**Gantry robot for machine loading**

**Who needs it and why**
- We build automated cells for machine shops and die casters. Their operators still lift castings and blanks in and out of machines that stand in a row.
- We need a gantry robot: a jointed arm that travels along a raised beam and serves the whole row, with the floor left free.
- Volume: 60 a year.

**Work**
- Six driven axes, travel included.
- Payload 30 kg; 300 N straight down at the tool flange.
- Reach at least 2.0 m from the arm's first joint to the flange.
- Work points 0.5 to 3.0 m above the floor, in front of the beam.
- Travel at least 3.5 m; a 3 m move from rest to rest in 2 s.
- Main arm joints at least 100°/s, wrist joints at least 200°/s.
- Repeatability ±0.1 mm.

**Place**
- At most 5.8 m long overall.
- Between the supports, an opening 3.2 m wide and 1.5 m high, also clear below the carriage with the arm raised.
- Concrete floor. The supports may end up 15 mm apart in height and 8 mm out of place sideways.
- The crane on site lifts 2 t.
- Coolant mist and die spray, 10 to 45 °C, three shifts.

**Must fit**
- Tool flange to ISO 9409-1-100-6-M8.
- 400 V three-phase, 15 kW. Amplifiers and stop circuit sit in our own floor cabinet; the cell's fence guards the machine.

**Safety and service**
- Every axis holds its load when power fails.
- Mechanical stops back up the software limits of travel.
- The wrist, which suffers most, can be exchanged on site as one unit.

**Design reasoning**

**1. What the arm weighs on itself**

I estimate 75 kg for the upper arm, 125 kg for the forearm, 40 kg for the wrist and 230 kg for the carriage. With the payload, about 500 kg travels. Stretched out level, the shoulder holds (75 × 0.43 + 125 × 1.05 + 40 × 1.95 + 30 × 2.25) × 9.81 = 3.0 kN m. The elbow holds (125 × 0.2 + 40 × 1.1 + 30 × 1.4) × 9.81 = 1.1 kN m. The arm's own mass matters more than the payload, so heavy parts belong near the shoulder.

**2. Side of the beam, no turning base**

- With six axes including travel, a turning base would cost one wrist axis. Travel already places the arm sideways, so I keep shoulder, elbow and three wrist axes.
- An arm hung under the beam loses. Pad, block, plate and shoulder would take 30 + 70 + 35 + 230 + 188 = 553 mm below a beam whose underside is at 1,860 mm, leaving 1.31 m of the 1.5 m asked. Raising the beam to regain that means taller columns, which sway more.
- On the side, the shoulder sits 1,935 mm above the floor and swings from straight up to straight down. Links of 850 and 1,220 mm, offset 145, put the flange about 2.25 m from the shoulder.

**3. A beam that resists twist**

- The outstretched arm and the carriage twist the beam with about 3.0 + 2.6 × 0.51 + 2.3 × 0.42 = 5.3 kN m. A 400 × 300 × 12.5 box has a torsion constant of about 4.6 × 10⁸ mm⁴. An open I-section of that size has under a hundredth of it in plain torsion.
- At midspan the box turns 2.65 kN m × 2.05 m / GJ = 0.15 mrad, or 0.4 mm at the flange, and the same each time in the same pose. The moving 500 kg bends it 0.09 mm over the 4,100 mm span.
- Length follows from travel: 3,710 travel + 888 carriage + 2 × 241 for buffers and strikers = 5,080 mm.
- The beam rests on two octagonal columns, 400 across flats. M24 studs in 45 mm holes give 10.5 mm sideways; jack screws give about 20 mm up or down.

**4. Travel at 3.2 m/s**

- A ball screw of 50 mm over 4.3 m whirls below 750 rpm, even with both ends clamped. With a 40 mm lead, even the average speed of the 3 m move asks for 2,250 rpm. A rack has no such limit.
- A 24 N m motor, 5:1 gearbox and 100 mm pinion give 24 × 5 / 0.05 = 2.4 kN; I rate the axis at 2.2 kN, with 5.5 kN at peak. The peak loads the 400 N m gearbox with 275 N m.
- Two size 45 rails stand 330 mm apart. At 7 kN m of peak shoulder torque plus 1.2 kN m from overhanging weight, a block sees 8.2 / 0.33 = 25 kN even if one pair of the four takes it all, against 77.6 kN.
- Milled ribs align rails and rack. A push screw moves the gearbox in its oblong seat to set the mesh.

**5. Shoulder and elbow without a balancer**

- Shoulder: the same 24 N m motor on a 171:1 cycloidal reducer rated 3,136 N m. I use 3,100 N m continuously, only a little above the holding torque.
- Elbow: 12 N m on 129:1, used to 1,230 N m.
- The reducers' own bearings carry the links. Outputs are centred by pilots and clocked by dowels in slots, so hole spacing may scatter.

**6. Wrist motors behind the elbow**

- Three wrist motors weigh 18 kg. Moved out to the wrist they would add about 18 × 9.81 × 1.2 = 210 N m at the shoulder, more than it has spare.
- They sit behind the elbow and drive two nested tubes and a central rod. A keyed splice 96 mm long lets the bend shaft slide as the aluminium forearm warms.
- Strain wave reducers turn roll, bend and flange. Belts in the left cheek and mitre pairs carry the drive round the corners. Bend load is 300 N × 0.17 m = 51 N m plus the hand's weight, against 153 N m.
- Neck and hand are sealed grease rooms. The tool flange has a solid middle against spray.

**7. Cables that survive the joints**

- Power, data and earth run in a 180 mm energy chain in a trough on the beam.
- One 42 mm conduit loops past shoulder and elbow through swivel holders. No cable enters the wrist.
- Motor leads and resolver electronics have separate boxes or channels.

**8. Making 60 a year**

- *Shoulder, upper arm, forearm, wrist, hand and covers:* sand-cast A356-T6, then milled. Cores give closed hollow shapes; patterns suit 60 sets. Draft, mostly 1.5°, and machining stock, mostly 3 mm or more, are drawn.
- *Columns and trough:* laser-cut S235, folded.
- *Foot and head plates:* plasma-cut S235, drilled or tapped.
- *Beam:* sawn S355 hollow section with welded pads. Each pad is joined from three lengths, because the milling table reaches one at a time. The seats are milled on the welded beam, and their line across the joints is then measured.
- *Carriage plate:* 35 mm 6061-T6, milled on both faces.
- *Extension, roll housing, cartridges and most shafts:* turned.
- *Electrical boxes:* milled 6061-T6.
- *Bought:* motors with brakes, reducers, rails, rack, pinion, gears, belts, bearings, chain, seals.

**9. Assembly and service**

1. Weld and paint columns and beam. Anchor the columns, lower the beam, line it up and level it.
2. Fit rails, rack, blocks, end plates and buffers.
3. Join shoulder housing and carriage plate, hang them on the blocks and fit the shoulder motor. Fit the travel gearbox with its pinion, set the mesh, then fit its motor.
4. Fit cable bracket, boxes and upper arm.
5. Build the wrist with the extension on the bench; join it to the forearm by twelve outside screws.
6. Fit the forearm's belts, cover and motors, and hang it on the upper arm.
7. Fit trough, chain and cables; fill oil and grease; zero each joint with gauge pins.

To exchange the wrist, take off the wrist motors, the motor cover and the belts and pulleys below it first, then the twelve screws.

**10. Check against the brief**

| Target | Verdict |
|---|---|
| Six axes, 60 a year | Met; processes chosen for that volume |
| 30 kg, 300 N | To be tested. Calculated with the payload's centre at the flange: shoulder 3.0 of 3.1 kN m, elbow 1.1 of 1.23. A centre 0.2 m further out uses up the shoulder's margin. The shoulder margin rests on estimated masses; work them out from the model before release, enlarge the shoulder drive if it falls short, and weigh the first arm |
| Reach 2.0 m | Met, 2.25 m |
| Heights 0.5 to 3.0 m | Met: both lie within 1.44 m of the shoulder's height |
| Travel 3.5 m | Met, 3.61 m between software limits |
| 3 m in 2 s | Met by calculation: 3/3.2 + 3.2/3.6 = 1.8 s at rated force, with rotor and gearbox counted as 117 kg more; the 5.5 kN peak covers friction |
| Joint speeds | Met: 120 and 166°/s; wrist 245°/s or more |
| ±0.1 mm | To be tested; no encoders on the outputs, so first add up the play of rack, reducers and belts at the flange |
| Length 5.8 m | Met, 5.54 m over the buffers' bodies; at the right end of travel the energy chain's loop stands out past the beam, but not past them |
| Opening 3.2 × 1.5 m | Met: 3.58 m between feet, 1.71 m under the carriage |
| Floor errors | Met: about 20 mm in height, 10.5 mm sideways. The anchors' hold in the concrete isn't shown: work it out for a buffer hit, on average 4.0 kJ / 0.15 m = 27 kN at beam height |
| 2 t crane | Met, heaviest lift about 1.1 t (estimate) |
| Spray, heat, three shifts | To be tested, once motor torque at 45 °C, reducer and belt life, and mist on the open rack are worked out |
| Tool flange | Met: six M8 on a 100 mm circle, 63 mm pilot, 8 mm pin hole |
| 400 V, 15 kW | Voltage met; power to be tested. At rated load and full speed, travel takes 7.0 kW, the shoulder 6.5 and the elbow 3.6, together 17 kW before losses. So the cabinet's controller must slow the path whenever the motors together would pass 13 kW, which leaves 2 kW for losses; that limit isn't in the model yet |
| Holding without power | Brakes on all six motors; to be tested. Their torque is still to be specified: at least 3,000 / 171 = 18 N m at the shoulder, 1,100 / 129 = 8.5 N m at the elbow |
| Travel stops | Met by calculation: at full speed the 500 kg carry 2.6 kJ, rotor and gearbox at most 0.6 kJ, and the motor's push adds 5.5 kN × 0.15 m = 0.8 kJ. Each hydraulic buffer takes 5 kJ against these 4.0 kJ; a rubber one of 0.8 kJ would stop 500 kg only up to 1.8 m/s. Two locknuts clamp each buffer to its end plate. The buffers' bodies stand outside the end plates, since inside them body and stroke would leave only 3.15 m between software limits |
| Wrist exchange | Met, with motors, cover, belts and pulleys off first |

Trade-offs and open points:
- The nested shafts run at up to 3,530 rpm when the wrist bends and rolls at once, with whirl estimated near 4,400 rpm. Calculate it for the bearings as drawn, add a steady bearing if the gap shrinks, then do a run-up test.
- One wall by the lower gear cartridge thins to about 1 mm at the bearing cap; the cap and its recess must be made narrower on that side to thicken it, then the housing checked for leaks.
- Some reducer spigots and light press fits are finer than the processes hold unaided, so those seats need a finishing cut to measured size.
- Milled rims on the castings are deburred by hand.
- Rack and pinion are open and rely on the fence. Motor overload protection sits in the cabinet.

Missed: the shoulder and elbow stops bear peak torque, not a full-speed hit; their rings are renewed afterwards. A stop that breaks lets the loaded arm run on, so before release their buffers, cast ears and screws must be worked out for the full-speed energy of arm, 30 kg load and rotor, plus the motor's push. At the shoulder that is about 1.0 kJ for the outstretched arm with its load, 0.6 kJ for the rotor, and 7 kN m over the whole stroke. Their longer stroke must come off the joints' ranges: a few degrees past straight up, the upper arm meets the box of the resolver electronics. The model still has the stops sized only for peak torque and the joints' unshortened ranges.

design.py (build123d, millimetres) builds the pieces and their assembly, and ends with product, the parts list, where each made piece names the folder of its shop programs. Its other words: bodies: what moves as one, the first standing still; joins: how the copies of a body hold; joints: a tree, each at 0 in the pose drawn; stops: copies that meet at the end of a range; loops: pins that close a linkage; couples: gears, screws, belts and cables; cables: drawn only; order: each copy with the way it comes from, and how far; show: about six seconds of the product at work; stands: false if it is held, hung or bolted down; mounted: what a wall, door or bench holds; limp: a chain's hinge; yearly: how many are made in a year; spec: the ratings, loads, sizes and flows of such a product; drives: what moves each axis; tools: tool points with their payload. Part 1 of 4:

FILE: design.py
"""Side-mounted six-axis gantry robot: a five-joint arm on a carriage that runs along a box beam on two columns."""
import math
from bisect import bisect
from functools import cache
from itertools import accumulate
from typing import NamedTuple

from build123d import *


X, Y, Z = Vector(1, 0, 0), Vector(0, 1, 0), Vector(0, 0, 1)
UP, DOWN = (Align.CENTER, Align.CENTER, Align.MIN), (Align.CENTER, Align.CENTER, Align.MAX)
PITCH = {3: 0.5, 4: 0.7, 5: 0.8, 6: 1, 8: 1.25, 10: 1.5, 12: 1.75, 16: 2, 20: 2.5, 24: 3}
CLEAR = {3: 3.4, 4: 4.5, 5: 5.5, 6: 6.6, 8: 9, 10: 11, 12: 13.5, 16: 17.5, 20: 22, 24: 25}
HEAD = {3: 5.5, 4: 7, 5: 8.5, 6: 10, 8: 13, 10: 16, 12: 18, 16: 24, 20: 30}  # ISO 4762
HEX_KEY = {3: 2.5, 4: 3, 5: 4, 6: 5, 8: 6, 10: 8, 12: 10, 16: 14, 20: 17}
SINK = {4: 8, 5: 10, 6: 11, 8: 14, 10: 18, 12: 20, 16: 26}
CIRCLIP = {12: (11.5, 1), 20: (19, 1.2), 28: (29.4, 1.2), 37: (39, 1.5), 40: (37.5, 1.75), 42: (44.5, 1.75)}  # groove and thickness: DIN 471, and DIN 472 for the 28, 37 and 42 bores
KEY = {10: (3, 3, 1.8), 12: (4, 4, 2.5), 19: (6, 6, 3.5), 24: (8, 7, 4), 35: (10, 8, 5), **dict.fromkeys((20, 22, 25, 40), (5, 3, 1.9))}  # DIN 6885: wide, high, sunk; the thin tubes take one low key, and their hubs are broached to it
KEY_L, FINE = 14, 1.5  # length of the loose keys; pitch of plug and gland threads
LEAD, PLAY, STOCK, RIDGE, DRAFT = 0.5, 0.04, 3, 5.7, 1.5  # lead-in, a spigot's clearance, machining stock and its most, degrees
SLOPE = math.tan(math.radians(DRAFT))
ARM_BLEND, WRIST_BLEND = 20, 8  # where the bodies of a casting run into each other
DRILL_POINT = 0.3  # its length, in diameters
EDGE_BREAK = 0.25  # on the cut edges of the large plates and the trough
SLOT_RUN = 2  # a dowel's slot is so much longer than wide


def ring(d, count, start=0):
    return [polar(d / 2, start + 360 * k / count) for k in range(count)]


def polar(r, angle):
    return r * math.cos(math.radians(angle)), r * math.sin(math.radians(angle))


def corners(x, y, about=(0, 0)):
    return [(about[0] + i * x, about[1] + j * y) for i, j in ((-1, -1), (1, -1), (1, 1), (-1, 1))]


def top(z, x=0, y=0):
    return Plane((x, y, z), X, Z)


def under(z, x=0, y=0):
    return Plane((x, y, z), X, -Z)


class Holes(NamedTuple):
    """Like holes in a face whose normal points out of the metal; sink is a counterbore's diameter and depth."""
    face: Plane
    at: list
    d: float
    depth: float
    kind: str = "drill"
    through: bool = False
    sink: tuple = ()
    pitch: float = 0
    pointed: bool = False  # it ends in the drill's point
    angle: float = 0  # the way that a slot runs

    def seats(self, frame=Location(), rise=0):
        return [frame * self.face.location * Pos(x, y, rise) for x, y in self.at]

    def heads(self, frame):
        return self.seats(frame, -self.sink[1] if self.sink else 0)

    def tails(self, frame):
        return [at * Rot(180, 0, 0) for at in self.seats(frame, -self.depth)]

    def threads(self):
        return [thread(False, self.d, self.pitch, *(self.face.from_local_coords((x, y, z)) for z in (0, -self.depth))) for x, y in self.at]


class Bore(NamedTuple):
    """A flat-bottomed seat about the origin of its face."""
    face: Plane
    d: float
    depth: float
    lead: float = LEAD

    @property
    def floor(self):
        return self.face.offset(-self.depth)


class Turned(NamedTuple):
    """A round piece that starts at z; outside and inside are runs (diameter, up to z), grooves are (diameter, from z, width)."""
    start: float
    outside: list
    inside: list = []
    grooves: list = []
    recesses: list = []


class Motor(NamedTuple):
    frame: float
    length: float
    flange: float
    pilot: float
    circle: float
    screw: int
    shaft: int
    reach: float
    slide: float = 0  # its flange is slotted by so much, to tension a belt

    @property
    def holes(self):
        return ring(self.circle, 4, 45)

    @property
    def centre(self):
        return tapped(under(-self.reach), MIDDLE, 8, 19)

    @property
    def across(self):
        return self.circle + 2.5 * self.screw


class Cycloid(NamedTuple):
    """A cycloidal reducer and its seat; z runs from the output face toward the motor."""
    flange: float
    face: float
    seat: float
    spigot: float
    length: float
    circle: float
    count: int
    output: float
    out_circle: float
    out_screw: int
    motor: Motor
    motor_z: float
    seal: tuple


class Wave(NamedTuple):
    """A hollow strain wave unit; z runs from the back of its flange toward the output."""
    flange: float
    thick: float
    circle: float
    screw: int
    body: float
    depth: float
    out_z: float
    output: float
    out_circle: float
    out_screw: int
    bore: float
    in_z: float
    input: float
    in_circle: float
    in_screw: int


def thread(male, d, pitch, start, end):
    return {"male": male, "d": d, "pitch": pitch, "from": list(start), "to": list(end)}


def tapped(face, at, d, depth, through=False, sink=(), pitch=0):
    return Holes(face, at, d, depth, "tap", through, sink, pitch or PITCH[d])


def clear(face, at, d, depth, sunk=0):
    return Holes(face, at, CLEAR[d], depth, "drill", True, (SINK[d], sunk) if sunk else ())


def reamed(face, at, d, depth, through=False, pointed=False):
    return Holes(face, at, d, depth, "ream", through, pointed=pointed)


def slotted(face, at, d, depth, toward=(0, 0)):
    """Slots that point toward the spigot or the dowel that locates the piece: their flanks clock it, and the distance may scatter."""
    x, y = at[0]
    return Holes(face, at, d + PLAY, depth, "slot", angle=math.degrees(math.atan2(toward[1] - y, toward[0] - x)))


def hole_and_slot(face, at, d, depth, pointed=False):
    """The seats for a pair of dowels that stand in the other piece."""
    return reamed(face, at[:1], d, depth, pointed=pointed), slotted(face, at[1:], d, depth, at[0])


def zero_seat(at, way):
    """At its zero, a joint's two seats lie side by side across the seam and take the two pins of the setting gauge."""
    return reamed(Plane(at, z_dir=way), MIDDLE, *ZERO_PIN, pointed=True)


def wave_dowels(gear, face, seats=slotted, spare=0.5):
    """Two dowels clock a link on a strain wave unit's output and carry its peak torque."""
    return seats(face, ring(gear.out_circle, 2, 90), WAVE_DOWEL[0], WAVE_DOWEL[1] / 2 + spare)


def pad_holes(row, d, start, length):
    """The threads of a row along the beam that fall on one length of pad."""
    return tapped(top(PAD_T), [(x - start, y) for x, y in row if 0 < x - start < length], d, 18)


def clip_groove(d, z):
    return CIRCLIP[d][0], z, CIRCLIP[d][1] + 0.1


MIDDLE = [(0, 0)]
ZERO_PIN = (6, 6)  # diameter and depth

# Columns
SPAN, COLUMN_AF, COLUMN_L, COLUMN_BEND = 4100, 400, 1680, 15
COLUMN_T = 10
FOOT, PLATE_T, HEAD_L, HEAD_W = 520, 30, 630, 540
VENT = 80
HEAD_Z = PLATE_T + COLUMN_L
GUSSET, GUSSET_T = 95, 12
ANCHORS = clear(top(PLATE_T), corners(225, 150) + corners(150, 225), 20, PLATE_T)
STUDS, STUD_L, JACK_L = corners(265, 215), 220, 120
STUD_HOLES = Holes(top(PLATE_T), STUDS, 45, PLATE_T, through=True)  # the beam is lined up by 10 each way
JACK_HOLES = tapped(top(PLATE_T), corners(160, 225), 20, PLATE_T, True)
NUT_H, WASHER_D, WASHER_T, JACK_NUT_H = 21.5, 85, 6, 18  # ISO 4032 and ISO 7094, M24; ISO 4032, M20
SADDLE_W, SADDLE_T, SADDLE_BAR, SADDLE_BAR_Y = 490, 25, (600, 60, 25), 90
SADDLE_HOLES = tapped(top(SADDLE_T), STUDS, 24, SADDLE_T, True)

# Beam; on its front, y is the height above its middle and z stands out toward the arm
BEAM_X, BEAM_L, BEAM_Z, BEAM_H, BEAM_W, BEAM_R = -2395, 5080, 2060, 400, 300, 19  # EN 10210
BEAM_T = 12.5
BEAM_VENT = Holes(Plane((4710, -BEAM_W / 2, -75), X, -Y), MIDDLE, 25, BEAM_T, through=True)
BEAM_EARTH, LUG_T, LUG_L = tapped(top(BEAM_H / 2), [(2620, 100)], 8, BEAM_T, True), 3, 32
SADDLE_Z = BEAM_Z - BEAM_H / 2 - SADDLE_BAR[2] - SADDLE_T
PAD_BAR, PAD_T, RIB_H = 40, 29.5, 5  # the bar as welded on, and the seats and datum rib that are milled from it
RAIL_Y, RAIL_W, RAIL_H, RAIL_PITCH, RAIL_END, RAIL_SINK = 165, 45, 38, 105, 20, 17  # size 45 profile rail
RAIL_AT = [(x, 0) for x in range(RAIL_END, BEAM_L, RAIL_PITCH)]
RAIL_CLEAR = clear(top(RAIL_H), RAIL_AT, 12, RAIL_H, RAIL_SINK)
PAD_L = 21 * RAIL_PITCH  # each pad is butt-welded from a short and two long lengths, which the router's table takes one at a time
END_PAD_L = BEAM_L - 2 * PAD_L
RAIL_HOLES, END_RAIL_HOLES = pad_holes(RAIL_AT, 12, END_PAD_L, PAD_L), pad_holes(RAIL_AT, 12, 0, END_PAD_L)
BLOCK_L, BLOCK_W, BLOCK_H, BLOCK_X = 139, 86, 70, (-720, -130)
BLOCK_HOLES = tapped(top(BLOCK_H), corners(30, 30), 12, 17)
MODULE, PINION_TEETH, FELT_TEETH, BACKLASH = 4, 25, 18, 0.2  # backlash before the mesh is set
PINION_X, PINION_R = -30, MODULE * PINION_TEETH / 2
RACK, RACK_TEETH, RACK_ROW, RACK_SINK = 39, 344, 21, 9  # section and teeth; screws above the pitch line; its butted lengths are one piece
TOOTH = math.pi * MODULE
RACK_L, RACK_X = RACK_TEETH * TOOTH, PINION_X - 134 * TOOTH
RACK_SCREWS, RACK_END = 18, 17.5  # on each long pad
RACK_AT = [(RACK_END + k * PAD_L / RACK_SCREWS, 0) for k in range(2 * RACK_SCREWS)]
RACK_CLEAR = clear(top(RACK), RACK_AT, 8, RACK, RACK_SINK)
RACK_Y = PINION_R + RACK_ROW - RAIL_Y  # on the pads, y runs from the rail's screws
RACK_HOLES = pad_holes([(RACK_X - BEAM_X + x, RACK_Y) for x, _ in RACK_AT], 8, END_PAD_L, PAD_L)
UPPER_PAD, UPPER_END_PAD, LOWER_PAD = (-107, 23), (-77, 23), (-23, 37)  # lower and upper edge
UPPER_RIB, LOWER_RIB = (RACK_Y + RACK - MODULE - RACK_ROW, -RAIL_W / 2), (RAIL_W / 2, LOWER_PAD[1])  # rails and rack are pushed against their flanks
UPPER_END_RIB = (UPPER_END_PAD[0], UPPER_RIB[1])
END_T, END_HOLE, END_AT = 25, 120, corners(100, 150)
END_OUTLINE = [(150, -245), (150, 245), (-185, 245), (-185, 90), (-300, 50), (-300, -50), (-185, -90), (-185, -245)]
END_HOLES, DIAPHRAGM_HOLES = clear(top(END_T), END_AT, 16, END_T), tapped(top(END_T), END_AT, 16, END_T, True)
# The controller brakes to limits 50 short of the buffers; each of these takes 5 kJ, and a hit at full speed with the motor still pushing brings 4.
BUFFER_Y, BUFFER, BUFFER_PITCH, BUFFER_NUT = -245, (64, 241, 209, 150), 2, (80, 12)  # buffer: thread, body, reach beyond it, stroke; nut: diameter, height
BUFFER_HOLE = Holes(top(END_T), [(BUFFER_Y, 0)], BUFFER[0] + 1, END_T, through=True)  # a nut on each side clamps the buffer

# Trough and energy chain
TROUGH_X, TROUGH_Y, TROUGH_L, TROUGH_W, TROUGH_H, TROUGH_T = -1630, -30, 2050, 200, 55, 2.5
BEARER, BEARER_X, CHAIN_AT = (40, 200, 15), (40, TROUGH_L / 2, TROUGH_L - 40), [(0, -65), (0, 65)]
BEARER_HOLES = tapped(top(BEARER[2]), CHAIN_AT, 6, BEARER[2], True)
TROUGH_Z = BEAM_Z + BEAM_H / 2 + BEARER[2]
CHAIN_W, CHAIN_H, CHAIN_PITCH, CHAIN_TURN, CHAIN_SIDE, CHAIN_END, CHAIN_TAIL, CHAIN_LIFT = 180, 64, 134, 30, 12, 6, 88, 33.5
LOWER_LINKS, CHAIN_LINKS = 6, 21
CHAIN_FIXED = TROUGH_X + TROUGH_L + BEARER_X[0]
CHAIN_MOVING = CHAIN_FIXED - (CHAIN_LINKS + 1 - 2 * LOWER_LINKS - 180 // CHAIN_TURN) * CHAIN_PITCH
HOSE_D, CONDUIT_D, MAIN_LEAD_D, LEAD_D, SIGNAL_D = 22, 42, 12, 9, 6.5
FOUR_WAYS, SIGNAL_WAYS = corners(5, 5), ring(24, 4)  # the four motor and four resolver leads lie in a circle of 30.5; the conduit's glands are bored 31
WRIST_LEADS = [(2, 1, 4), (0, 1, 3), (1, 0, 5), (2, 0, 0), (0, 2, 1), (3, 2, 2)]  # each one's place in its gland, in the loom and in the holder's eye
CHAIN_Z, CHAIN_RISE = TROUGH_Z + TROUGH_T + CHAIN_LIFT, CHAIN_PITCH / math.tan(math.radians(CHAIN_TURN / 2))

# Bought drives
MAIN_MOTOR = Motor(180, 240, 18, 114.3, 200, 12, 35, 60)
ELBOW_MOTOR = Motor(130, 280, 12, 110, 145, 8, 24, 50)
WRIST_MOTOR = Motor(104, 175, 10, 95, 115, 8, 19, 40, 3)
BRAKE_L, RESOLVER_L, SOCKET, SOCKET_L, PLUG_H, PLUG_L = 38, 36, 23, 10, 22, 32
SHOULDER_GEAR = Cycloid(325, 24, 52, 284, 125, 304, 16, 245, 190, 16, MAIN_MOTOR, 162, (50, 72, 8))
ELBOW_GEAR = Cycloid(280, 22, 47, 240, 104, 260, 12, 204, 160, 12, ELBOW_MOTOR, 133, (40, 62, 7))
SPIGOT_L, SPIGOT_PLAY, PILOT_L, DRUM_FACE, OIL_ROOM, SUN_GRIP = 15, 0.03, 5, 8, 7, 12
O_RING, O_GROOVE = 3, (2.5, 4, 5)  # cord; its groove is so deep and wide, so far along the spigot: squeezed by a sixth
PLUG_RING, SCREW_RING = (20, 16.2, 0, 1.5), (12, 8.2, 0, 1)  # DIN 7603
ROLL_GEAR = Wave(175, 14, 158, 6, 140, 40, 30, 118, 80, 8, 46, -48, 64, 55, 4)
BEND_GEAR = Wave(147, 11, 132, 5, 115, 32.5, 27, 97, 72, 6, 36, -39.5, 54, 45, 4)
TURN_GEAR = Wave(115, 9, 102, 4, 90, 27.5, 21, 76, 48, 6, 29, -33.5, 42, 35.5, 3)
WAVE_DOWEL = (8, 20)
GEARBOX_L, GEARBOX_PILOT, GEARBOX_FLANGE, GEARBOX_T, GEARBOX_OUT = 170, 140, 226, 12, -50

# Carriage; origin on the plate's back at the beam's height
CARRIAGE_X, CARRIAGE_Y, CARRIAGE_T, LOBE = (-800, 0), (-265, 255), 35, 118
STRIKER = (80, 80, 20)  # flush with the plate's front, it meets the buffer's whole face
STRIKER_AT = [(x, (CARRIAGE_T - STRIKER[1]) / 2) for x in (-12, 12)]
STRIKER_CLEAR = clear(top(STRIKER[2]), STRIKER_AT, 10, STRIKER[2], 11)
STRIKER_HOLES = [tapped(Plane((x, 0, CARRIAGE_T - STRIKER[1] / 2), Y * -side, X * side), STRIKER_AT, 10, 24) for x, side in ((CARRIAGE_X[0], -1), (PINION_X + LOBE, 1))]
RUN_OUT = BUFFER_NUT[1] + BUFFER[2] + STRIKER[2]
TRAVEL = (BEAM_X + RUN_OUT - CARRIAGE_X[0], BEAM_X + BEAM_L - RUN_OUT - PINION_X - LOBE)
TRAVEL_ZERO = (-775, 105)  # at travel 0 a setting pin passes through the plate into the upper pad
CARRIAGE_ZERO = reamed(top(CARRIAGE_T), [TRAVEL_ZERO], 10, CARRIAGE_T, True)
PAD_ZERO = reamed(top(PAD_T + RIB_H, -BEAM_X - END_PAD_L, -RAIL_Y), [TRAVEL_ZERO], CARRIAGE_ZERO.d, 12, pointed=True)
SHOULDER_X, SHOULDER_Y, SHOULDER_OUT = -525, -125, 230
FOOT_SCREWS = [(x, y) for x in (45, 135, 225) for y in (-108, 138)]  # along the drum and above its axis
FOOT_DOWELS, DOWEL = [(90, -108), (180, 138)], (12, 30)
CARRIAGE_BACK = under(0, SHOULDER_X, SHOULDER_Y)
BLOCK_DOWELS = reamed(under(0), [(x + dx, -RAIL_Y - (BLOCK_W + DOWEL[0]) / 2) for x in BLOCK_X for dx in (-15, 35)], DOWEL[0], 21, pointed=True)  # the plate hangs on the upper blocks' datum flanks
GEARBOX_SEAT = Bore(top(CARRIAGE_T, PINION_X), GEARBOX_PILOT, CARRIAGE_T)
GEARBOX_HOLES = tapped(GEARBOX_SEAT.face, ring(206, 4, 15) + ring(206, 4, -15), 10, 22)
MESH_SLIDE, PUSH_BLOCK = 2, (64, 20, 20)  # a screw pushes the gearbox up its oblong seat until the pinion has 0.05 of backlash
PUSH_HOLES = tapped(top(CARRIAGE_T, PINION_X - 12, -135), [(-22, 0), (24, 0)], 6, 14)
PUSH_BLOCK_HOLES = [clear(top(PUSH_BLOCK[2]), PUSH_HOLES.at, 6, PUSH_BLOCK[2]), tapped(Plane((12, -PUSH_BLOCK[1] / 2, 8), X, -Y), MIDDLE, 8, PUSH_BLOCK[1], True)]
PUSH_L, PUSH_NUT_H = 45, 6.8
BOARD_BOX_SIZE, POWER_BOX_SIZE, BOX_WALL, BOX_CORNER, LID_T = (150, 180, 52), (150, 190, 80), 6, 7, 3
BOARD_BOX_AT, POWER_BOX_AT = (-535, 152), (-372, 275)  # the board box stays clear of the arm with the shoulder's buffer crushed
BOARD_BOX_FIX, POWER_BOX_FIX = [(-40, 35), (40, 35)], [(-55, -62), (55, -62)]
PARTITION, NOTCH_X, NOTCH = (-38, -34), -24, (64, 12)  # a wall parts the motor leads' channel from the board; the resolver leads cross it in a notch
BOX_HOLES = tapped(top(CARRIAGE_T), [(a + x, b + y) for (a, b), fix in ((BOARD_BOX_AT, BOARD_BOX_FIX), (POWER_BOX_AT, POWER_BOX_FIX)) for x, y in fix], 6, 14)
POST_AT, POST_FOOT, POST, POST_FIX = (-218, 195), (130, 110, 10), (80, 50, 4), corners(54, 42)
POST_HOLES, POST_FOOT_HOLES = tapped(top(CARRIAGE_T, *POST_AT), POST_FIX, 8, 18), clear(top(POST_FOOT[2]), POST_FIX, 8, POST_FOOT[2])
CARRIAGE_EARTH = tapped(top(CARRIAGE_T), [(-263, 80)], 8, 16)
CARRIAGE_FRONT_HOLES = [clear(top(CARRIAGE_T), [(x + a, y + b) for x in BLOCK_X for y in (-RAIL_Y, RAIL_Y) for a, b in BLOCK_HOLES.at], 12, CARRIAGE_T, 13),
                        GEARBOX_HOLES, BOX_HOLES, POST_HOLES, PUSH_HOLES, CARRIAGE_EARTH, CARRIAGE_ZERO]
FOOT_DOWEL_HOLE, FOOT_DOWEL_SLOT = hole_and_slot(top(CARRIAGE_T, SHOULDER_X, SHOULDER_Y), FOOT_DOWELS, DOWEL[0], DOWEL[1] / 2 + 1, pointed=True)
FELT_X, FELT_Z = PINION_X - MODULE * (PINION_TEETH + FELT_TEETH) / 2, 35
NIPPLE = (24, 9)  # reach and height of the oil hose's ends
OILER_HOLES = tapped(under(0), [(FELT_X, 0), (-240, 30)], 10, 18)
CARRIAGE_BACK_HOLES = [clear(CARRIAGE_BACK, [(x, -y) for x, y in FOOT_SCREWS], 16, CARRIAGE_T, 17), OILER_HOLES, BLOCK_DOWELS]
PINION_FACE, PINION_L = 14, 56  # the teeth lie between these
PINION = Turned(0, [(78, PINION_FACE), (2 * (PINION_R + MODULE), PINION_L)], [(30, PINION_L)])
PINION_HOLES = clear(top(PINION_L), ring(56, 8), 8, PINION_L, 20)
SHELF_T, SHELF_Z = 8, CHAIN_Z + CHAIN_RISE - CHAIN_LIFT
SHELF = [(-192, -325), (-92, -325), (50, -110), (50, 95), (-40, 95), (-80, -90), (-192, -250)]  # about the chain's moving end
SHELF_HOLES = tapped(top(SHELF_T), CHAIN_AT, 6, SHELF_T, True)
RELIEF, BOND_Y, BOND_D = (24, 98, 52), -26, 7  # the clamp at the chain's end, and the earth bond's place in it; the data lead lies opposite
RELIEF_HOLES = tapped(top(SHELF_T), [(0, -40), (0, 40)], 6, SHELF_T, True)
POST_Z = BEAM_Z + POST_AT[1] - 45
POST_L = SHELF_Z - SHELF_T - POST_Z
HOSE_ARM, HOSE_Y = [(0, 0), (-320, 0), (-320, -25), (-50, -110), (0, -110)], -45
BOARD, BOARD_Y, STANDOFF_H = (124, 108, 1.6), 25, 10
BOARD_AT = corners(57, 48)
BOARD_PLUGS = [(30, 26), *((x, -31) for x in (32, 16, 0, -16, -32, -48))]  # first pins: the cabinet's line, then the six motors
TERMINAL, TERMINAL_COUNT, TOP_HAT = (6.2, 102, 66), 10, (120, 35, 7.5)  # pitch, length and height on an EN 60715 rail: one a motor, and one for each three brake wires
TERMINAL_HOLES = tapped(top(BOX_WALL), [(-50, 0), (50, 0)], 4, BOX_WALL, True)

# Shoulder housing; z along the shoulder axis from the reducer's output face, x toward the carriage
DRUM_R, DRUM_L, DRUM_PARTING, DRUM_FOOT, BELL_R = 188, 265, 50, (-140, 172), 158
STOP, SHOULDER_STOP_R, ELBOW_STOP_R = (56, 16), 196, 176  # a polyurethane ring on the head of a cap screw; it is renewed after a hit above teaching speed
SHOULDER_LEAD, ELBOW_LEAD = 16.5, 19  # degrees from the range's end to the screw: the ear meets the ring one degree past the range
STOP_TAP, STOP_BOSS = {"d": 20, "sink": (31, 4)}, 60  # the shoulder's peak torque puts 36 kN on it
STOP_RIB = [(218, 0), (204, 28), (DRUM_R - 2, 56)]  # radius and degrees from the stop: a rib runs from its boss out into the drum
SHOULDER_STOPS = tapped(under(DRUM_FACE), [polar(SHOULDER_STOP_R, s * (90 + SHOULDER_LEAD)) for s in (-1, 1)], depth=STOP_BOSS, through=True, **STOP_TAP)
DRUM_SOLE = Plane((SHOULDER_OUT, 0, 0), Z, X)
DRUM_FOOT_HOLES = tapped(DRUM_SOLE, [(x, -y) for x, y in FOOT_SCREWS], 16, 32)
DRUM_DOWELS = Holes(DRUM_SOLE, [(x, -y) for x, y in FOOT_DOWELS], DOWEL[0], 16, "ream")
SHOULDER_OIL = tapped(top(SHOULDER_GEAR.motor_z), [(0, -118), (0, 118)], 16, 31, True, pitch=FINE)
DRUM_ZERO = zero_seat((0, 0.5 - DRUM_R, 20), -Y)

# Upper arm; x from shoulder to elbow, z outward from the shoulder reducer's output face
UPPER_ARM, LIFT, ELBOW_STEP, ARM_PARTING = 850, 20, 75, 120
ARM_ROWS = [(-172, -172, 172, 35, 152, 4), (20, -170, 170, 35, 176, 4), (160, -160, 160, 42, 206, 3.4), (420, -143, 143, 62, 226, 3),
            (660, -140, 140, 88, 222, 3.2), (830, -152, 152, 88, 188, 4.5), (1004, -154, 154, 88, 170, 5)]
ARM_ROOM = [(40, -138, 138, 54, 150, 4), (160, -143, 143, 58, 189, 3.4), (420, -128, 128, 76, 212, 3), (660, -124, 124, 102, 207, 3.2), (810, -128, 128, 114, 172, 4)]
ARM_MOUTHS = [[(70, -60, 60, 90, 180, 2.5), (200, -80, 80, 80, 186, 2.5)], [(670, -76, 76, 116, 200, 2.5), (790, -58, 58, 124, 194, 2.5)]]
SHOULDER_RANGE, ELBOW_RANGE = (LIFT - 90, LIFT + 90), (-120 - 90 - LIFT, 158 - 90 - LIFT)
HUBS = [(0, 0, SHOULDER_GEAR, 160, 118), (UPPER_ARM, ELBOW_STEP, ELBOW_GEAR, 144, 98)]  # x, output face, reducer, radii of boss and well
HUB_T, WELL_LIPS, SCOOP = 30, (130, 148), (135, 240)
HUB_DOWELS, HUB_WASHERS = [(0, -60), (0, 60)], [(30, 17, 0, 3), (24, 13, 0, 2.5)]  # hardened washers, ISO 7089 300 HV
HUB_DOWEL_SLOTS = [slotted(under(z, x), HUB_DOWELS, DOWEL[0], DOWEL[1] / 2 + 1) for x, z, *_ in HUBS]
ARM_ZEROS = [zero_seat((x, side * (boss + 0.5), z + 3), Y * side) for (x, z, _, boss, _), side in zip(HUBS, (-1, 1))]  # zero: upper arm level, forearm plumb
HOLDER_H, HOLDER_TILT = (175, 85), 30  # the conduit slides in an eye near each axis; its loops give the 70 that the ranges ask
HOLDER_HOLES = [tapped(top(z + HUB_T, x), [at], 16, HUB_T, True) for (x, z, *_), at in zip(HUBS, ((42, -20), (-32, -12)))]

# Forearm housing; origin on the elbow axis, in the plane of the forearm
FOREARM, OFFSET, ELBOW_FACE, FOREARM_END, FOREARM_TOP = 1220, 145, -198, -410, 183
UPRIGHT = Plane((0, -OFFSET, 0), Z, -X)  # rows run up the forearm's axis
TUBE_ROWS = [(FOREARM_END - 8, -96, 96, -95, 95, 2), (-230, -96, 96, -95, 95, 2), (-110, -94, 110, -90, 90, 2.3), (40, -92, 90, -80, 80, 2.8), (FOREARM_TOP + 12, -90, 62, -67, 67, 3.5)]
TUBE_ROOM = [(FOREARM_END + 22, -70, 70, -70, 70, 2), (-340, -80, 80, -80, 80, 2), (-240, -81, 81, -81, 81, 2), (-120, -80, 92, -76, 76, 2.4), (0, -78, 66, -62, 62, 2.8), (100, -74, 34, -56, 56, 3)]
WING_ROOM = [(-20, -34, 34, -50, 50, 3), (84, -45, 45, -170, 170, 5)]
WING_ROWS = [(-45, -45, 45, -60, 60, 3), (15, -62, 62, -135, 135, 4), (70, -70, 70, -195, 195, 6), (110, -71, 71, -202, 202, 6), (FOREARM_TOP + 12, -71, 71, -202, 202, 6)]
BELT_ROOM, BELT_FLOOR, BRIDGE = (350, 96), 78, (80, 112, 136)  # the bridge: wide, from and to
ELBOW_R, ELBOW_BELL = 158, (20, 113, 62)  # the bell: set back, radius, rim
MOTOR_X, COVER_TOP, LANTERN_TOP = 125, 195, 250
ELBOW_AXIS = Plane((ELBOW_FACE, 0, 0), Y, X)
ELBOW_STOP = tapped(Plane((ELBOW_FACE + DRUM_FACE, 0, -ELBOW_STOP_R), Y, -X), MIDDLE, depth=48, **STOP_TAP)
ELBOW_OIL = tapped(ELBOW_AXIS.offset(ELBOW_GEAR.motor_z), [(ELBOW_BELL[0], -80), (ELBOW_BELL[0], 80)], 16, 23, True, pitch=FINE)
ELBOW_ZERO = zero_seat((ELBOW_FACE + 20, 0, ELBOW_R - 4.5), Z)
LEAD_HOLDER_HOLE = tapped(top(ELBOW_R - 4, 28), MIDDLE, 16, 26)
COVER_AT = corners(100, 59) + corners(188, 22)
COVER_HOLES = tapped(top(FOREARM_TOP, 0, -OFFSET), COVER_AT, 6, 16)
EXTENSION_SEAT = Bore(under(FOREARM_END, 0, -OFFSET), 140, 8)
EXTENSION_HOLES = tapped(EXTENSION_SEAT.face, ring(172, 12, 15), 8, 18)
ROLL_BEARING_SEAT = Bore(top(BRIDGE[2], 0, -OFFSET), 52, 8)  # 1 deeper than its bearing: warm, the forearm outgrows the steel tube by 0.4
BRIDGE_HOLES = clear(ROLL_BEARING_SEAT.face, corners(30, 22), 6, BRIDGE[2] - BRIDGE[1])  # for the fixture's draw bolts
LOAD_PAD, BOX_PAD = Plane((0, -OFFSET - 100, -175), X, -Y), Plane((0, -OFFSET + 105, -265), -X, Y)
LOAD_PAD_SIZE, BOX_PAD_SIZE = (116, 32, 36), (72, 70, 24)
LOAD_HOLES = tapped(LOAD_PAD, [(-44, 0), (44, 0)], 8, 12)
ARM_BOX, ARM_BOX_FIX = (110, 110, 60), [(0, -26), (0, 26)]
ARM_BOX_HOLES = tapped(BOX_PAD, ARM_BOX_FIX, 6, 14)
SIGHT_HOLE = tapped(Plane((-135, -OFFSET - 69, 152), X, -Y), MIDDLE, 24, 24, True, (32, 4), FINE)

# Wrist; origin at the wrist centre
EXTENSION_TOP, EXTENSION_L, EXTENSION_FLANGE = FOREARM + FOREARM_END, 400, 20
WRIST_TOP, ROLL_SEAT, ROLL_SEAM, NECK_TOP, CROTCH = EXTENSION_TOP - EXTENSION_L, 364, 322, 311, 122
ROLL_OUT, WRIST_D, WAIST_D, FLARE = ROLL_SEAT - ROLL_GEAR.out_z, 188, 152, (430, 690)
EXTENSION = Turned(WRIST_TOP - 5, [(ROLL_GEAR.body - PLAY, WRIST_TOP), (WRIST_D, EXTENSION_TOP - EXTENSION_FLANGE), (190, EXTENSION_TOP), (EXTENSION_SEAT.d - SPIGOT_PLAY, EXTENSION_TOP + 6)], [(130, EXTENSION_TOP + 6)])
WAIST = [(WRIST_D / 2, FLARE[0]), (WAIST_D / 2, FLARE[1]), (WAIST_D / 2, EXTENSION_TOP - EXTENSION_FLANGE - 2), (WAIST_D / 2 + 2, EXTENSION_TOP - EXTENSION_FLANGE)]
EXTENSION_TAPS = tapped(under(WRIST_TOP), ring(160, 6, 15), 8, 18)
ROLL_SEAL, NECK_BORE = (150, 180, 12), 96
ROLL_HOUSING = Turned(ROLL_SEAM, [(WRIST_D, WRIST_TOP)], [(ROLL_SEAL[1], ROLL_SEAM + ROLL_SEAL[2]), (ROLL_GEAR.flange + 1, ROLL_SEAT), (ROLL_GEAR.body, WRIST_TOP)])
ROLL_HOLES = tapped(under(ROLL_SEAT), ring(ROLL_GEAR.circle, 12), ROLL_GEAR.screw, 14)
ROLL_HOUSING_HOLES = [ROLL_HOLES, clear(under(ROLL_SEAT), EXTENSION_TAPS.at, 8, WRIST_TOP - ROLL_SEAT, 26)]
BEND_APEX, TURN_APEX = 247.5, 160  # heights of the two mitre pairs in the neck
MITRE_MODULE, MITRE_TEETH, MITRE_FACE, MITRE_FRONT, MITRE_BACK = 2, 26, 10, 20, 38  # from the cones' apex
NOSE_END, HAND_HALF, CARTRIDGE_END = MITRE_BACK + 1, 59, 72  # a cartridge's nose, seat and back, from the apex
NECK_HOLES = tapped(top(NECK_TOP), ring(132, 8, 22.5), 6, 12)
NECK_BEARING = BEND_APEX + NOSE_END
ROLL_FLANGE = Turned(NECK_BEARING - 2.5, [(56, NECK_TOP - 6), (NECK_BORE - PLAY, NECK_TOP), (ROLL_SEAL[0], ROLL_OUT + 2)],
                     [(38, NECK_BEARING), (42, NECK_BEARING + 18), (48, ROLL_OUT), (ROLL_GEAR.output, ROLL_OUT + 2)], recesses=[clip_groove(42, NECK_BEARING + 12)])
ROLL_DOWELS = wave_dowels(ROLL_GEAR, top(ROLL_OUT))
ROLL_FLANGE_HOLES = [clear(top(ROLL_OUT + 2), NECK_HOLES.at, 6, ROLL_OUT + 2 - NECK_TOP, 10), clear(under(NECK_TOP - 6), ring(ROLL_GEAR.out_circle, 6), 8, ROLL_OUT - NECK_TOP + 6, 9), ROLL_DOWELS]
ALONG_WRIST = Plane((0, 0, 0), Z, Y)
NECK_ROWS = [(-30, -55, 92, -74, 74, 4), (30, -60, 96, -79, 79, 4), (85, -68, 94, -75, 75, 3.6), (150, -72, 80, -71, 71, 3), (230, -74, 75, -72, 72, 2.3), (NECK_TOP + 8, -76, 76, -75, 75, 2)]
FORK, RIM, CHEEK_R, CASE_R, CASE_WALL = 62, 100, 88, (70, 62), 14
FORK_ROOT = 20  # the radius in the fork's corners; it walls the lower cartridge's seat off from the outside
ARCH = [(50, 80, 115), (90, 104, 145)]  # from the middle plane, width, crown
BELT_COVER_H, DOME_H, DOME_R, COVER_WALL = 26, 40, 62, 5
LEFT_RIM, RIGHT_RIM = Plane((-RIM, 0, 0), Z, -X), Plane((RIM, 0, 0), Y, X)
BEND_SEAT = 73
CASE_HOLES = tapped(LEFT_RIM, [polar(63, a) for a in (95, 150, 210, 265)] + [(125, -59), (125, 59)] + [(BEND_APEX + x, y) for x, y in (polar(55, a) for a in (-80, 0, 80))], 5, 12)
CASE_DOWELS = Holes(LEFT_RIM, [(60, -61), (190, 57)], 5, 9, "ream")
DOME_HOLES = tapped(RIGHT_RIM, ring(163, 8, 22.5), 5, 12)
BEND_HOLES = tapped(RIGHT_RIM.offset(BEND_SEAT - RIM), ring(BEND_GEAR.circle, 12), BEND_GEAR.screw, BEND_SEAT - FORK, True)
CARTRIDGE = Turned(NOSE_END, [(56 - PLAY, HAND_HALF), (86, FORK), (80, CARTRIDGE_END)], [(42, NOSE_END + 12), (37, CARTRIDGE_END - 12), (42, CARTRIDGE_END)])
CARTRIDGE_HOLES = clear(top(CARTRIDGE_END), ring(68, 6), 4, CARTRIDGE_END - HAND_HALF, 5)
CAP_T, ROD_SHIM = 5, 5
CAP_CLIP = TURN_APEX - MITRE_BACK - ROD_SHIM
TURN_BEARING = CAP_CLIP - 8
CAP = Turned(TURN_BEARING - 7, [(40, CROTCH - CAP_T), (115, CROTCH), (NECK_BORE - PLAY, CROTCH + 4)], [(0, TURN_BEARING - 4), (23, TURN_BEARING), (28, CROTCH - 1), (84, CROTCH + 4)],
             recesses=[clip_groove(28, CAP_CLIP)])
CAP_HOLES = tapped(under(CROTCH), ring(107, 4, 45), 4, 10)
WRIST_OIL = [tapped(Plane((x, -72, z), X, -Y), MIDDLE, 16, depth, True, (24, sunk), FINE) for x, z, depth, sunk in ((0, 175, 26, 4), (-30, 210, 42, 9))]
HAND_R, HAND_ROOM, HAND_END, TURN_SEAT, FLANGE_FACE = 66, 42, -137, -120, -170
HAND_ROWS = [(HAND_END - 20, -66, 66, -64, 64, 2), (-112, -65, 65, -64, 64, 2), (-84, -57, 57, -63, 63, 2.4), (-50, -55, 55, -62, 62, 3), (-5, -52, 52, -60, 60, 3.5)]
HAND_OIL = [tapped(Plane(way * HAND_R, X, way), MIDDLE, 16, 24, True, (24, 4), FINE) for way in (Y, Z)]
TURN_HOLES = tapped(under(TURN_SEAT), ring(TURN_GEAR.circle, 12), TURN_GEAR.screw, 9)
TURN_OUT = TURN_SEAT - TURN_GEAR.out_z
TOOL_WEB = (FLANGE_FACE + 8, TURN_OUT - 2)  # the flange's solid middle shuts the hollow reducer against spray
TOOL_FLANGE = Turned(FLANGE_FACE, [(125, TURN_OUT + 3)], [(63, FLANGE_FACE + 6), (20, TOOL_WEB[0]), (0, TOOL_WEB[1]), (20, TURN_OUT), (TURN_GEAR.output, TURN_OUT + 3)])  # ISO 9409-1-100-6-M8
TOOL_DOWELS = wave_dowels(TURN_GEAR, top(TURN_OUT))
TOOL_HOLES = [tapped(under(FLANGE_FACE), ring(100, 6), 8, 14), Holes(under(FLANGE_FACE), [(0, 50)], 8, 10, "ream"),
              clear(under(FLANGE_FACE + 6), ring(TURN_GEAR.out_circle, 6), 6, TURN_OUT - FLANGE_FACE - 6, 8), TOOL_DOWELS]
ROLL_ZERO, TOOL_ZERO = zero_seat((0, WRIST_D / 2, ROLL_SEAT + 24), Y), zero_seat((0, TOOL_FLANGE.outside[0][0] / 2, TURN_OUT - 8), Y)  # the wrist's zeros lie on its back
WRIST_ZEROS = [zero_seat((0, 75, NECK_TOP - 22), Y), zero_seat((BEND_SEAT - 3, CHEEK_R, 0), Y)]
HAND_ZEROS = [zero_seat((HAND_ROOM, HAND_R, 0), Y), zero_seat((0, 64, TURN_SEAT + 20), Y)]
BEND_BUFFER = (48, 101, 31, 91)  # its cone runs between these radii and heights: the hand meets it at 120 degrees, and metal at 125

# Wrist shafts and belts
BELT_PITCH, BELT_W, PULLEY_W, PULLEY_RIM, CORD = 5, 15, 18, 1.5, 0.57  # HTD 5M; the cords lie CORD above the pulley
REAR_TEETH, BEND_TEETH, TURN_TEETH = 48, (30, 32), (40, 32)
ROLL_BELT_Z, BEND_BELT_Z = FOREARM + BRIDGE[2] + 1, FOREARM + 163
INNER_BELT, OUTER_BELT = CARTRIDGE_END + 1.3, 97
BORE_SEAL, CROSS_SEAL = (12, 16, 3), (12, 22, 7)  # they shut the gear rooms of neck and hand along the inner shafts
BELT_BACK, IDLER_D, IDLER_AXLE, IDLER_FOOT, IDLER_THROW, IDLER_H, IDLER_GRIP, IDLER_SPACER = 1.2, 36, 20, 18, 3, 23, 16, 24
IDLER_AT = [(70, -13.2), (100, 30.4)]  # a roller on the back of the bend and of the turn belt; its eccentric takes up 4 and 3 of length
ROLL_IN, SPLICE, SPLICE_L = ROLL_SEAT - ROLL_GEAR.in_z, 600, 96
SPLICE_PLAY = 0.02  # 22 H7/g6: the long, close splice keeps quill and tube in line, and slides as the forearm warms
STEADY = 1300  # needle bearings steady the turn rod here and in the quill's end
ROLL_HUB = Turned(ROLL_IN - 4, [(ROLL_GEAR.bore - PLAY, ROLL_IN), (ROLL_GEAR.input, ROLL_IN + 6), (42, ROLL_IN + 16), (36.06, ROLL_IN + 56)],
                  [(37, ROLL_IN + 7), (30, ROLL_IN + 56)], recesses=[clip_groove(37, ROLL_IN - 1.6)])
ROLL_HUB_HOLES = clear(under(ROLL_IN), ring(ROLL_GEAR.in_circle, 6), 4, 6)
ROLL_TUBE = Turned(ROLL_IN + 16, [(42, ROLL_BELT_Z - 8), (40, ROLL_BELT_Z + 24)], [(36, ROLL_IN + 58), (32, ROLL_BELT_Z + 24)], [clip_groove(40, ROLL_BELT_Z + PULLEY_W)])
BEND_QUILL = Turned(BEND_APEX + 16, [(20, NECK_BEARING + 12), (25, ROLL_IN + 9), (24.6, SPLICE), (22 - SPLICE_PLAY, SPLICE + SPLICE_L)], [(BORE_SEAL[1], BEND_APEX + 16 + BORE_SEAL[2]), (13, SPLICE + SPLICE_L - 10), (16 - PLAY / 2, SPLICE + SPLICE_L)], [clip_groove(20, BEND_APEX + MITRE_FRONT - 1.3)])
BEND_TUBE = Turned(SPLICE, [(28, BEND_BELT_Z), (25, BEND_BELT_Z + 27)], [(22, SPLICE + SPLICE_L + 2), (15, STEADY), (16 - PLAY / 2, STEADY + 12), (16.5, BEND_BELT_Z + 27)])
TURN_ROD = (TURN_BEARING - 3, FOREARM + LANTERN_TOP - WRIST_MOTOR.reach - 1)
ROD_CLIPS = (TURN_BEARING - CIRCLIP[12][1], TURN_APEX - MITRE_FRONT)  # bearing, shim and gear fill the room between them, so the cap locates the rod both ways
ROD_GROOVES = [clip_groove(12, ROD_CLIPS[0]), clip_groove(12, ROD_CLIPS[1] - 0.1)]
COUPLING_Z, COUPLING_L = FOREARM + 192, 50
SHORT_SPINDLE, LONG_SPINDLE = (Turned(MITRE_FRONT - 2, [(24, MITRE_FRONT), (20, z + PULLEY_W + 4)], [(BORE_SEAL[1], MITRE_FRONT - 2 + BORE_SEAL[2]), (13, z + PULLEY_W + 4)], [clip_groove(20, CARTRIDGE_END), clip_groove(20, z + PULLEY_W)]) for z in (INNER_BELT, OUTER_BELT))
CAPPED = (1, 2, 4)  # the spindles whose bores are shut; the cross shaft runs through a seal in the third
GEAR_KEY = (MITRE_FRONT + MITRE_BACK) / 2
HUB_GRIP = 0.03  # hub and pulley are pressed on the cross shaft, over their keys
BEND_IN, INPUT_HUB_L, INPUT_HUB_T = BEND_SEAT + BEND_GEAR.thick - BEND_GEAR.in_z, 14, 5
CROSS_BEARING = OUTER_BELT + PULLEY_W + 1
CROSS_SHAFT = Turned(-BEND_IN - INPUT_HUB_T, [(10 + HUB_GRIP, INPUT_HUB_L - BEND_IN), (12, CROSS_BEARING), (10, CROSS_BEARING + 6)])
NEEDLE_BEARING_BORE = 12  # shaft diameter, inside the needles
NEEDLE_BEARING_OD = 16  # outside diameter, once pressed in
NEEDLE_BEARING_L = 10  # width
NEEDLE_BEARING_NEEDLE = 1.5  # needle diameter
NEEDLE_BEARING_N = 22  # needles
NEEDLE_BEARING_WALL = 0.5  # cup wall
TIGHT = 0.01  # the grip of a bearing's ring on its seat
FLOAT = 0.5  # the room behind a bearing that doesn't locate its shaft
BEARINGS = {"6004": (20, 42, 12), "6001": (12, 28, 8), "6900": (10, 22, 6), "6805": (25, 37, 7), "6808": (40, 52, 7), "6816": (80, 100, 10)}


# Shapes that many pieces share

def section(x, y0, y1, z0, z1, n, mid):
    """The outline across X at x, widest at height mid and drafted from there; n is 2 for an ellipse and 6 for nearly square."""
    y, half, edges = (y0 + y1) / 2, (y1 - y0) / 2, []
    turns = [k * math.pi / 400 for k in range(401)]
    rise = [abs(math.sin(t)) ** (2 / n) if 0 < k < 400 else 0 for k, t in enumerate(turns)]
    for high in (z1 - mid, z0 - mid):
        lean = min(SLOPE * abs(high), 0.6 * half)
        fine = [Vector(x, y + (half - lean * r) * math.copysign(abs(math.cos(t)) ** (2 / n), math.cos(t)), mid + high * r) for t, r in zip(turns, rise)]
        run = [0, *accumulate((b - a).length for a, b in zip(fine, fine[1:]))]
        spots = [(bisect(run, s := run[-1] * k / 12) - 1, s) for k in range(1, 12)]
        points = [fine[0], *(fine[i] + (fine[i + 1] - fine[i]) * ((s - run[i]) / (run[i + 1] - run[i])) for i, s in spots), fine[-1]]
        ways = [Vector(0, -lean, way * high).normalized() * (run[-1] / 12) for way in (1, -1)]
        edges.append(Edge.make_spline(points, ways, parameters=list(range(13)), scale=False))
    return Wire(edges)


def barrel(row, way):
    """Rows that close an end as a barrel about Z, narrowing at its tip for draft."""
    x, y0, y1, z0, z1, n, mid = row
    shares = [(f, 1 - (1 - f) ** 4 * 1.3) for f in (0.12, 0.2, 0.3, 0.4, 0.5, 0.6, 0.7, 0.8, 0.87, 0.93, 0.97, 0.99, 1)]
    return [(x + way * y1 * (1 - math.sqrt(1 - f * f)), y0 * f, y1 * f, mid + (z0 - mid) * g, mid + (z1 - mid) * g, n, mid) for f, g in shares][::way]


def even(rows):
    """Rows at even steps, on curves that pass through the given ones and never overshoot them."""
    steps = [math.hypot(b[0] - a[0], max(abs(v - u) for u, v in zip(a[1:5], b[1:5]))) for a, b in zip(rows, rows[1:])]
    rates = [[(v - u) / h for u, v in zip(a, b)] for a, b, h in zip(rows, rows[1:], steps)]
    slopes = [rates[0], *([2 * p * q / (p + q) if p * q > 0 else 0 for p, q in zip(a, b)] for a, b in zip(rates, rates[1:])), rates[-1]]
    out, count = [], min(max(round(sum(steps) / 25), 12), 40)
    for i in range(count):
        s, k = i * sum(steps) / (count - 1), 0
        while k < len(steps) - 1 and s > steps[k]:
            s, k = s - steps[k], k + 1
        t, h = s / steps[k], steps[k]
        out.append([(1 + 2 * t) * (1 - t) ** 2 * a + t * (1 - t) ** 2 * h * p + t * t * (3 - 2 * t) * b + t * t * (t - 1) * h * q
                    for a, b, p, q in zip(rows[k], rows[k + 1], slopes[k], slopes[k + 1])])
    return out


def lofted(rows, at=Plane.XY, parting=None, barrels=False):
    """A smooth solid along X through rows (x, y0, y1, z0, z1, n)."""
    rows = [(*r, (r[3] + r[4]) / 2 if parting is None else parting) for r in rows]
    if barrels:
        rows = barrel(rows[0], 1) + rows[1:-1] + barrel(rows[-1], -1)
    return Solid.make_loft([at * section(*r) for r in (even(rows) if len(rows) > 2 else rows)])


def outline(points):
    """A sketch through corners (x, y) or (x, y, radius)."""
    with BuildSketch() as sketch:
        with BuildLine():
            Polyline(*[p[:2] for p in points], close=True)
        make_face()
        for x, y, radius in (p for p in points if len(p) > 2):
            fillet(sketch.vertices().sort_by_distance((x, y, 0))[0], radius)
    return sketch.sketch


def spun(points, at=Plane.XY):
    """A solid of revolution about the plane's normal, through corners (r, z) or (r, z, radius)."""
    with BuildPart() as part:
        with BuildSketch(Plane(at.origin, at.x_dir, -at.y_dir)):
            add(outline(points))
        revolve(axis=Axis(at.origin, at.z_dir))
    return part.part


def drafted(sketch, parting, above, below, draft=DRAFT):
    """A sketch on the parting, drawn out to both sides with draft."""
    with BuildPart() as part:
        for amount in (above, -below):
            with BuildSketch(parting):
                add(sketch)
            with BuildSketch(parting.offset(amount)):
                add(sketch)
                offset(amount=-abs(amount) * math.tan(math.radians(draft)))
            loft(ruled=True)
    return part.part


def slab(low, high, axis, pull, reach=260):
    """All that lies between two machined faces and their stock, which thickens to a ridge at the parting."""
    edge = RIDGE - reach * math.tan(math.radians(1.1))
    with BuildPart() as part:
        with BuildSketch(Plane((0, 0, 0), axis, axis.cross(pull))):
            add(outline([(low - edge, -reach), (high + edge, -reach), (high + RIDGE, 0), (high + edge, reach), (low - edge, reach), (low - RIDGE, 0)]))
        extrude(amount=700, both=True)
    return part.part


def slot_outlines(slots):
    with BuildSketch() as slot:
        SlotCenterToCenter(SLOT_RUN, slots.d, rotation=slots.angle)
    return [at * slot.face() for at in slots.seats()]

def drill(*sets):
    for holes in sets:
        if holes.kind == "slot":
            extrude(slot_outlines(holes), holes.depth, dir=-holes.face.z_dir, mode=Mode.SUBTRACT)
            continue
        with Locations(*holes.seats()):
            Cylinder(holes.d / 2, holes.depth, align=DOWN, mode=Mode.SUBTRACT)
            if holes.sink:
                Cylinder(holes.sink[0] / 2, holes.sink[1], align=DOWN, mode=Mode.SUBTRACT)
        if holes.pointed:
            d, floor = holes.d, -holes.depth
            add([spun([(0, 0), (0, floor - DRILL_POINT * d), (d / 2, floor), (d / 2, 0)], Plane(at)) for at in holes.seats()], mode=Mode.SUBTRACT)


def bore(*seats):
    for face, d, depth, lead in seats:
        mouth = [(d / 2, -lead), (d / 2 + lead, 0)] if lead else [(d / 2, 0)]
        add(spun([(0, 0), (0, -depth), (d / 2, -depth), *mouth], face), mode=Mode.SUBTRACT)


def face_off(face, length=900, width=900):
    with Locations(face):
        Box(length, width, 30, align=UP, mode=Mode.SUBTRACT)


def spot(face, d, stock=STOCK):
    """The stock that a cutter takes off a cast seat."""
    return Bore(face.offset(stock + 1), d, stock + 1, 0)


def contour(start, runs, side):
    """Corners (r, z) of a turned outside (side 1) or bore (side -1), with a lead-in on each edge that stands out."""
    points, beyond = [], -side * math.inf
    for k, (d, end) in enumerate(runs):
        steps = [side * (d - (runs[j][0] if 0 <= j < len(runs) else beyond)) for j in (k - 1, k + 1)]
        first, last = (min(LEAD, step / 8) if step > 0 and d else 0 for step in steps)
        points += [(d / 2 - side * first, start), (d / 2, start + first), (d / 2, end - last), (d / 2 - side * last, end)]
        start = end
    return list(dict.fromkeys(points))


def turned(piece, *holes, keys=()):
    """A turned piece with its grooves, holes and keyseats (diameter, z of the middle)."""
    inside = contour(piece.start, piece.inside or [(0, piece.outside[-1][1])], -1)
    with BuildPart() as part:
        with BuildSketch(Plane.XZ):
            add(outline(contour(piece.start, piece.outside, 1) + inside[::-1]))
            for grooves, side in ((piece.grooves, Align.MIN), (piece.recesses, Align.MAX)):
                for d, z, width in grooves:
                    with Locations((d / 2, z)):
                        Rectangle(3, width, align=(side, Align.MIN), mode=Mode.SUBTRACT)
        revolve(axis=Axis.Z)
        drill(*holes)
        keyseats(keys)
    return part.part


def key_floor(d, z):
    return Plane((d / 2 - KEY[d][2], 0, z), Z, X)


def keyseats(keys):
    for d, z in keys:
        add(key_floor(d, z) * make_key(d), mode=Mode.SUBTRACT)


def keyway_top(d):
    return d / 2 + KEY[d][1] - KEY[d][2] + 0.15


def keyed_bore(d, start, end, grip=0):
    with Locations((0, 0, start)):
        Cylinder((d - grip) / 2, end - start, align=UP, mode=Mode.SUBTRACT)
        Box(keyway_top(d), KEY[d][0] + PLAY, end - start, align=(Align.MIN, Align.CENTER, Align.MIN), mode=Mode.SUBTRACT)


def plate(sketch, thickness, *holes, broken=False):
    with BuildPart() as part:
        extrude(sketch, thickness, dir=Z)
        if broken:
            chamfer(part.edges().filter_by(Plane.XY), EDGE_BREAK)
        drill(*holes)
    return part.part


def panel(length, width, radius, hole=0):
    with BuildSketch() as sketch:
        RectangleRounded(length, width, radius)
        if hole:
            Circle(hole / 2, mode=Mode.SUBTRACT)
    return sketch.sketch


def flank(module, teeth, backlash):
    """Radius and half the tooth's angle along a 20 degree involute, from root to tip."""
    pitch = module * teeth / 2
    base, root, tip = pitch * math.cos(math.radians(20)), pitch - 1.25 * module, pitch + module
    unwound = lambda r: math.tan(math.acos(min(base / r, 1))) - math.acos(min(base / r, 1))
    foot = max(base, root + 0.2 * module)
    return [(r, math.degrees((math.pi * module / 2 - backlash) / (2 * pitch) + unwound(pitch) - unwound(r))) for r in (root, *(foot + (tip - foot) * k / 4 for k in range(5)))]


def toothed(side, teeth):
    """A wheel's outline from the (radius, half angle) points of one flank."""
    pitch, (root, foot), tip = 360 / teeth, side[0], side[-1][0]
    rising, falling = ([polar(r, s * a) for r, a in side] for s in (-1, 1))
    with BuildLine() as tooth:
        for points in (rising, falling):
            Line(*points[:2])
            Spline(*points[1:])
        ThreePointArc(rising[-1], (tip, 0), falling[-1])
        ThreePointArc(falling[0], polar(root, pitch / 2), polar(root, pitch - foot))
    return Face(Wire([edge.rotate(Axis.Z, k * pitch) for k in range(teeth) for edge in tooth.edges()]))


def spur(teeth, backlash):
    return toothed(flank(MODULE, teeth, backlash), teeth)


# Columns and beam

def make_foot_plate():
    return plate(panel(FOOT, FOOT, 10, VENT), PLATE_T, ANCHORS, broken=True)


def make_head_plate():
    return plate(panel(HEAD_L, HEAD_W, 10, VENT), PLATE_T, STUD_HOLES, JACK_HOLES, broken=True)


def make_column_half():
    with BuildPart() as half:
        with BuildSketch():
            for inset, mode in ((0, Mode.ADD), (COLUMN_T, Mode.SUBTRACT)):
                across = (COLUMN_AF - 2 * inset) / math.cos(math.pi / 8)
                add(outline([(*p, COLUMN_BEND + COLUMN_T - inset) for p in ring(across, 8, 22.5)]), mode=mode)
            Rectangle(2 * COLUMN_AF, COLUMN_AF, align=(Align.CENTER, Align.MIN), mode=Mode.SUBTRACT)
        extrude(amount=COLUMN_L)
    return half.part


def make_gusset():
    return plate(outline([(0, -12), (0, -GUSSET), (12, -GUSSET), (GUSSET - 20, -12), (GUSSET - 20, 0), (12, 0)]), GUSSET_T)


def make_saddle_plate():
    return plate(panel(HEAD_L, SADDLE_W, 10), SADDLE_T, SADDLE_HOLES, broken=True)


def make_saddle_bar():
    with BuildPart() as bar:
        Box(*SADDLE_BAR, align=UP)
    return bar.part


def make_beam():
    with BuildPart() as beam:
        with BuildSketch(Plane.YZ):
            RectangleRounded(BEAM_W, BEAM_H, BEAM_R)
            offset(amount=-BEAM_T, mode=Mode.SUBTRACT)
        extrude(amount=BEAM_L)
        drill(BEAM_VENT, BEAM_EARTH)
    return beam.part


def pad(length, edges, rib, *holes):
    with BuildPart() as bar:
        for (low, high), height in ((edges, PAD_T), (rib, PAD_T + RIB_H)):
            with Locations((0, low, 0)):
                Box(length, high - low, height, align=Align.MIN)
        drill(*holes)
    return bar.part


def make_upper_pad():
    return pad(PAD_L, UPPER_PAD, UPPER_RIB, RAIL_HOLES, RACK_HOLES, PAD_ZERO)


def make_lower_pad():
    return pad(PAD_L, LOWER_PAD, LOWER_RIB, RAIL_HOLES)


def make_upper_end_pad():
    return pad(END_PAD_L, UPPER_END_PAD, UPPER_END_RIB, END_RAIL_HOLES)


def make_lower_end_pad():
    return pad(END_PAD_L, LOWER_PAD, LOWER_RIB, END_RAIL_HOLES)


def make_diaphragm():
    inset = 2 * BEAM_T + 0.4
    return plate(panel(BEAM_W - inset, BEAM_H - inset, BEAM_T, END_HOLE), END_T, DIAPHRAGM_HOLES)


def make_end_plate():
    with BuildSketch() as sketch:
        add(outline([(*p, 10) for p in END_OUTLINE]))
        Circle(END_HOLE / 2, mode=Mode.SUBTRACT)
    return plate(sketch.sketch, END_T, END_HOLES, BUFFER_HOLE, broken=True)


def make_trough_bearer():
    with BuildPart() as bar:
        Box(*BEARER, align=UP)
        drill(BEARER_HOLES)
    return bar.part


def make_trough():
    with BuildPart() as trough:
        with BuildSketch(Plane.YZ):
            RectangleRounded(TROUGH_W, 2 * TROUGH_H, 2 * TROUGH_T, align=(Align.CENTER, Align.MIN))
            offset(amount=-TROUGH_T, mode=Mode.SUBTRACT)
            Rectangle(TROUGH_W, TROUGH_H, align=(Align.CENTER, Align.MIN), mode=Mode.INTERSECT)
        extrude(amount=TROUGH_L)
        cut_faces = trough.faces().filter_by(Axis.X) + trough.faces().group_by(Axis.Z)[-1]
        chamfer(cut_faces.edges(), EDGE_BREAK)
        drill(*[clear(top(TROUGH_T, x), CHAIN_AT, 6, TROUGH_T) for x in BEARER_X])
    return trough.part


# Carriage

def carriage_outline():
    (left, right), (low, high), tip = CARRIAGE_X, CARRIAGE_Y, PINION_X + LOBE
    return outline([(left, low, 15), (right, low, 15), (right, -LOBE, 20), (tip, -LOBE, 55), (tip, LOBE, 55), (right, LOBE, 20), (right, high, 15), (left, high, 15)])


def gearbox_slot():
    with BuildSketch() as slot:
        with Locations((PINION_X, 0)):
            SlotCenterToCenter(MESH_SLIDE, GEARBOX_PILOT, rotation=90)
    return slot.sketch


def make_carriage_plate():
    with BuildPart() as part:
        extrude(carriage_outline(), CARRIAGE_T, dir=Z)
        chamfer(part.edges().filter_by(Plane.XY), EDGE_BREAK)
        extrude(gearbox_slot(), CARRIAGE_T, dir=Z, mode=Mode.SUBTRACT)
        drill(*CARRIAGE_FRONT_HOLES, FOOT_DOWEL_HOLE, FOOT_DOWEL_SLOT, *CARRIAGE_BACK_HOLES, *STRIKER_HOLES)
    return part.part


def block(size, *holes):
    with BuildPart() as bar:
        Box(*size, align=UP)
        drill(*holes)
    return bar.part


def make_striker():
    return block(STRIKER, STRIKER_CLEAR)


def make_push_block():
    return block(PUSH_BLOCK, *PUSH_BLOCK_HOLES)


def make_post_foot():
    return plate(panel(*POST_FOOT[:2], 6), POST_FOOT[2], POST_FOOT_HOLES)


def make_post():
    with BuildPart() as post:
        with BuildSketch():
            RectangleRounded(*POST[:2], 2 * POST[2])
            offset(amount=-POST[2], mode=Mode.SUBTRACT)
        extrude(amount=POST_L)
    return post.part


def make_chain_shelf():
    return plate(outline([(*p, 10) for p in SHELF]), SHELF_T, SHELF_HOLES, RELIEF_HOLES, broken=True)


def make_hose_arm():
    return plate(outline(HOSE_ARM), SHELF_T, broken=True)
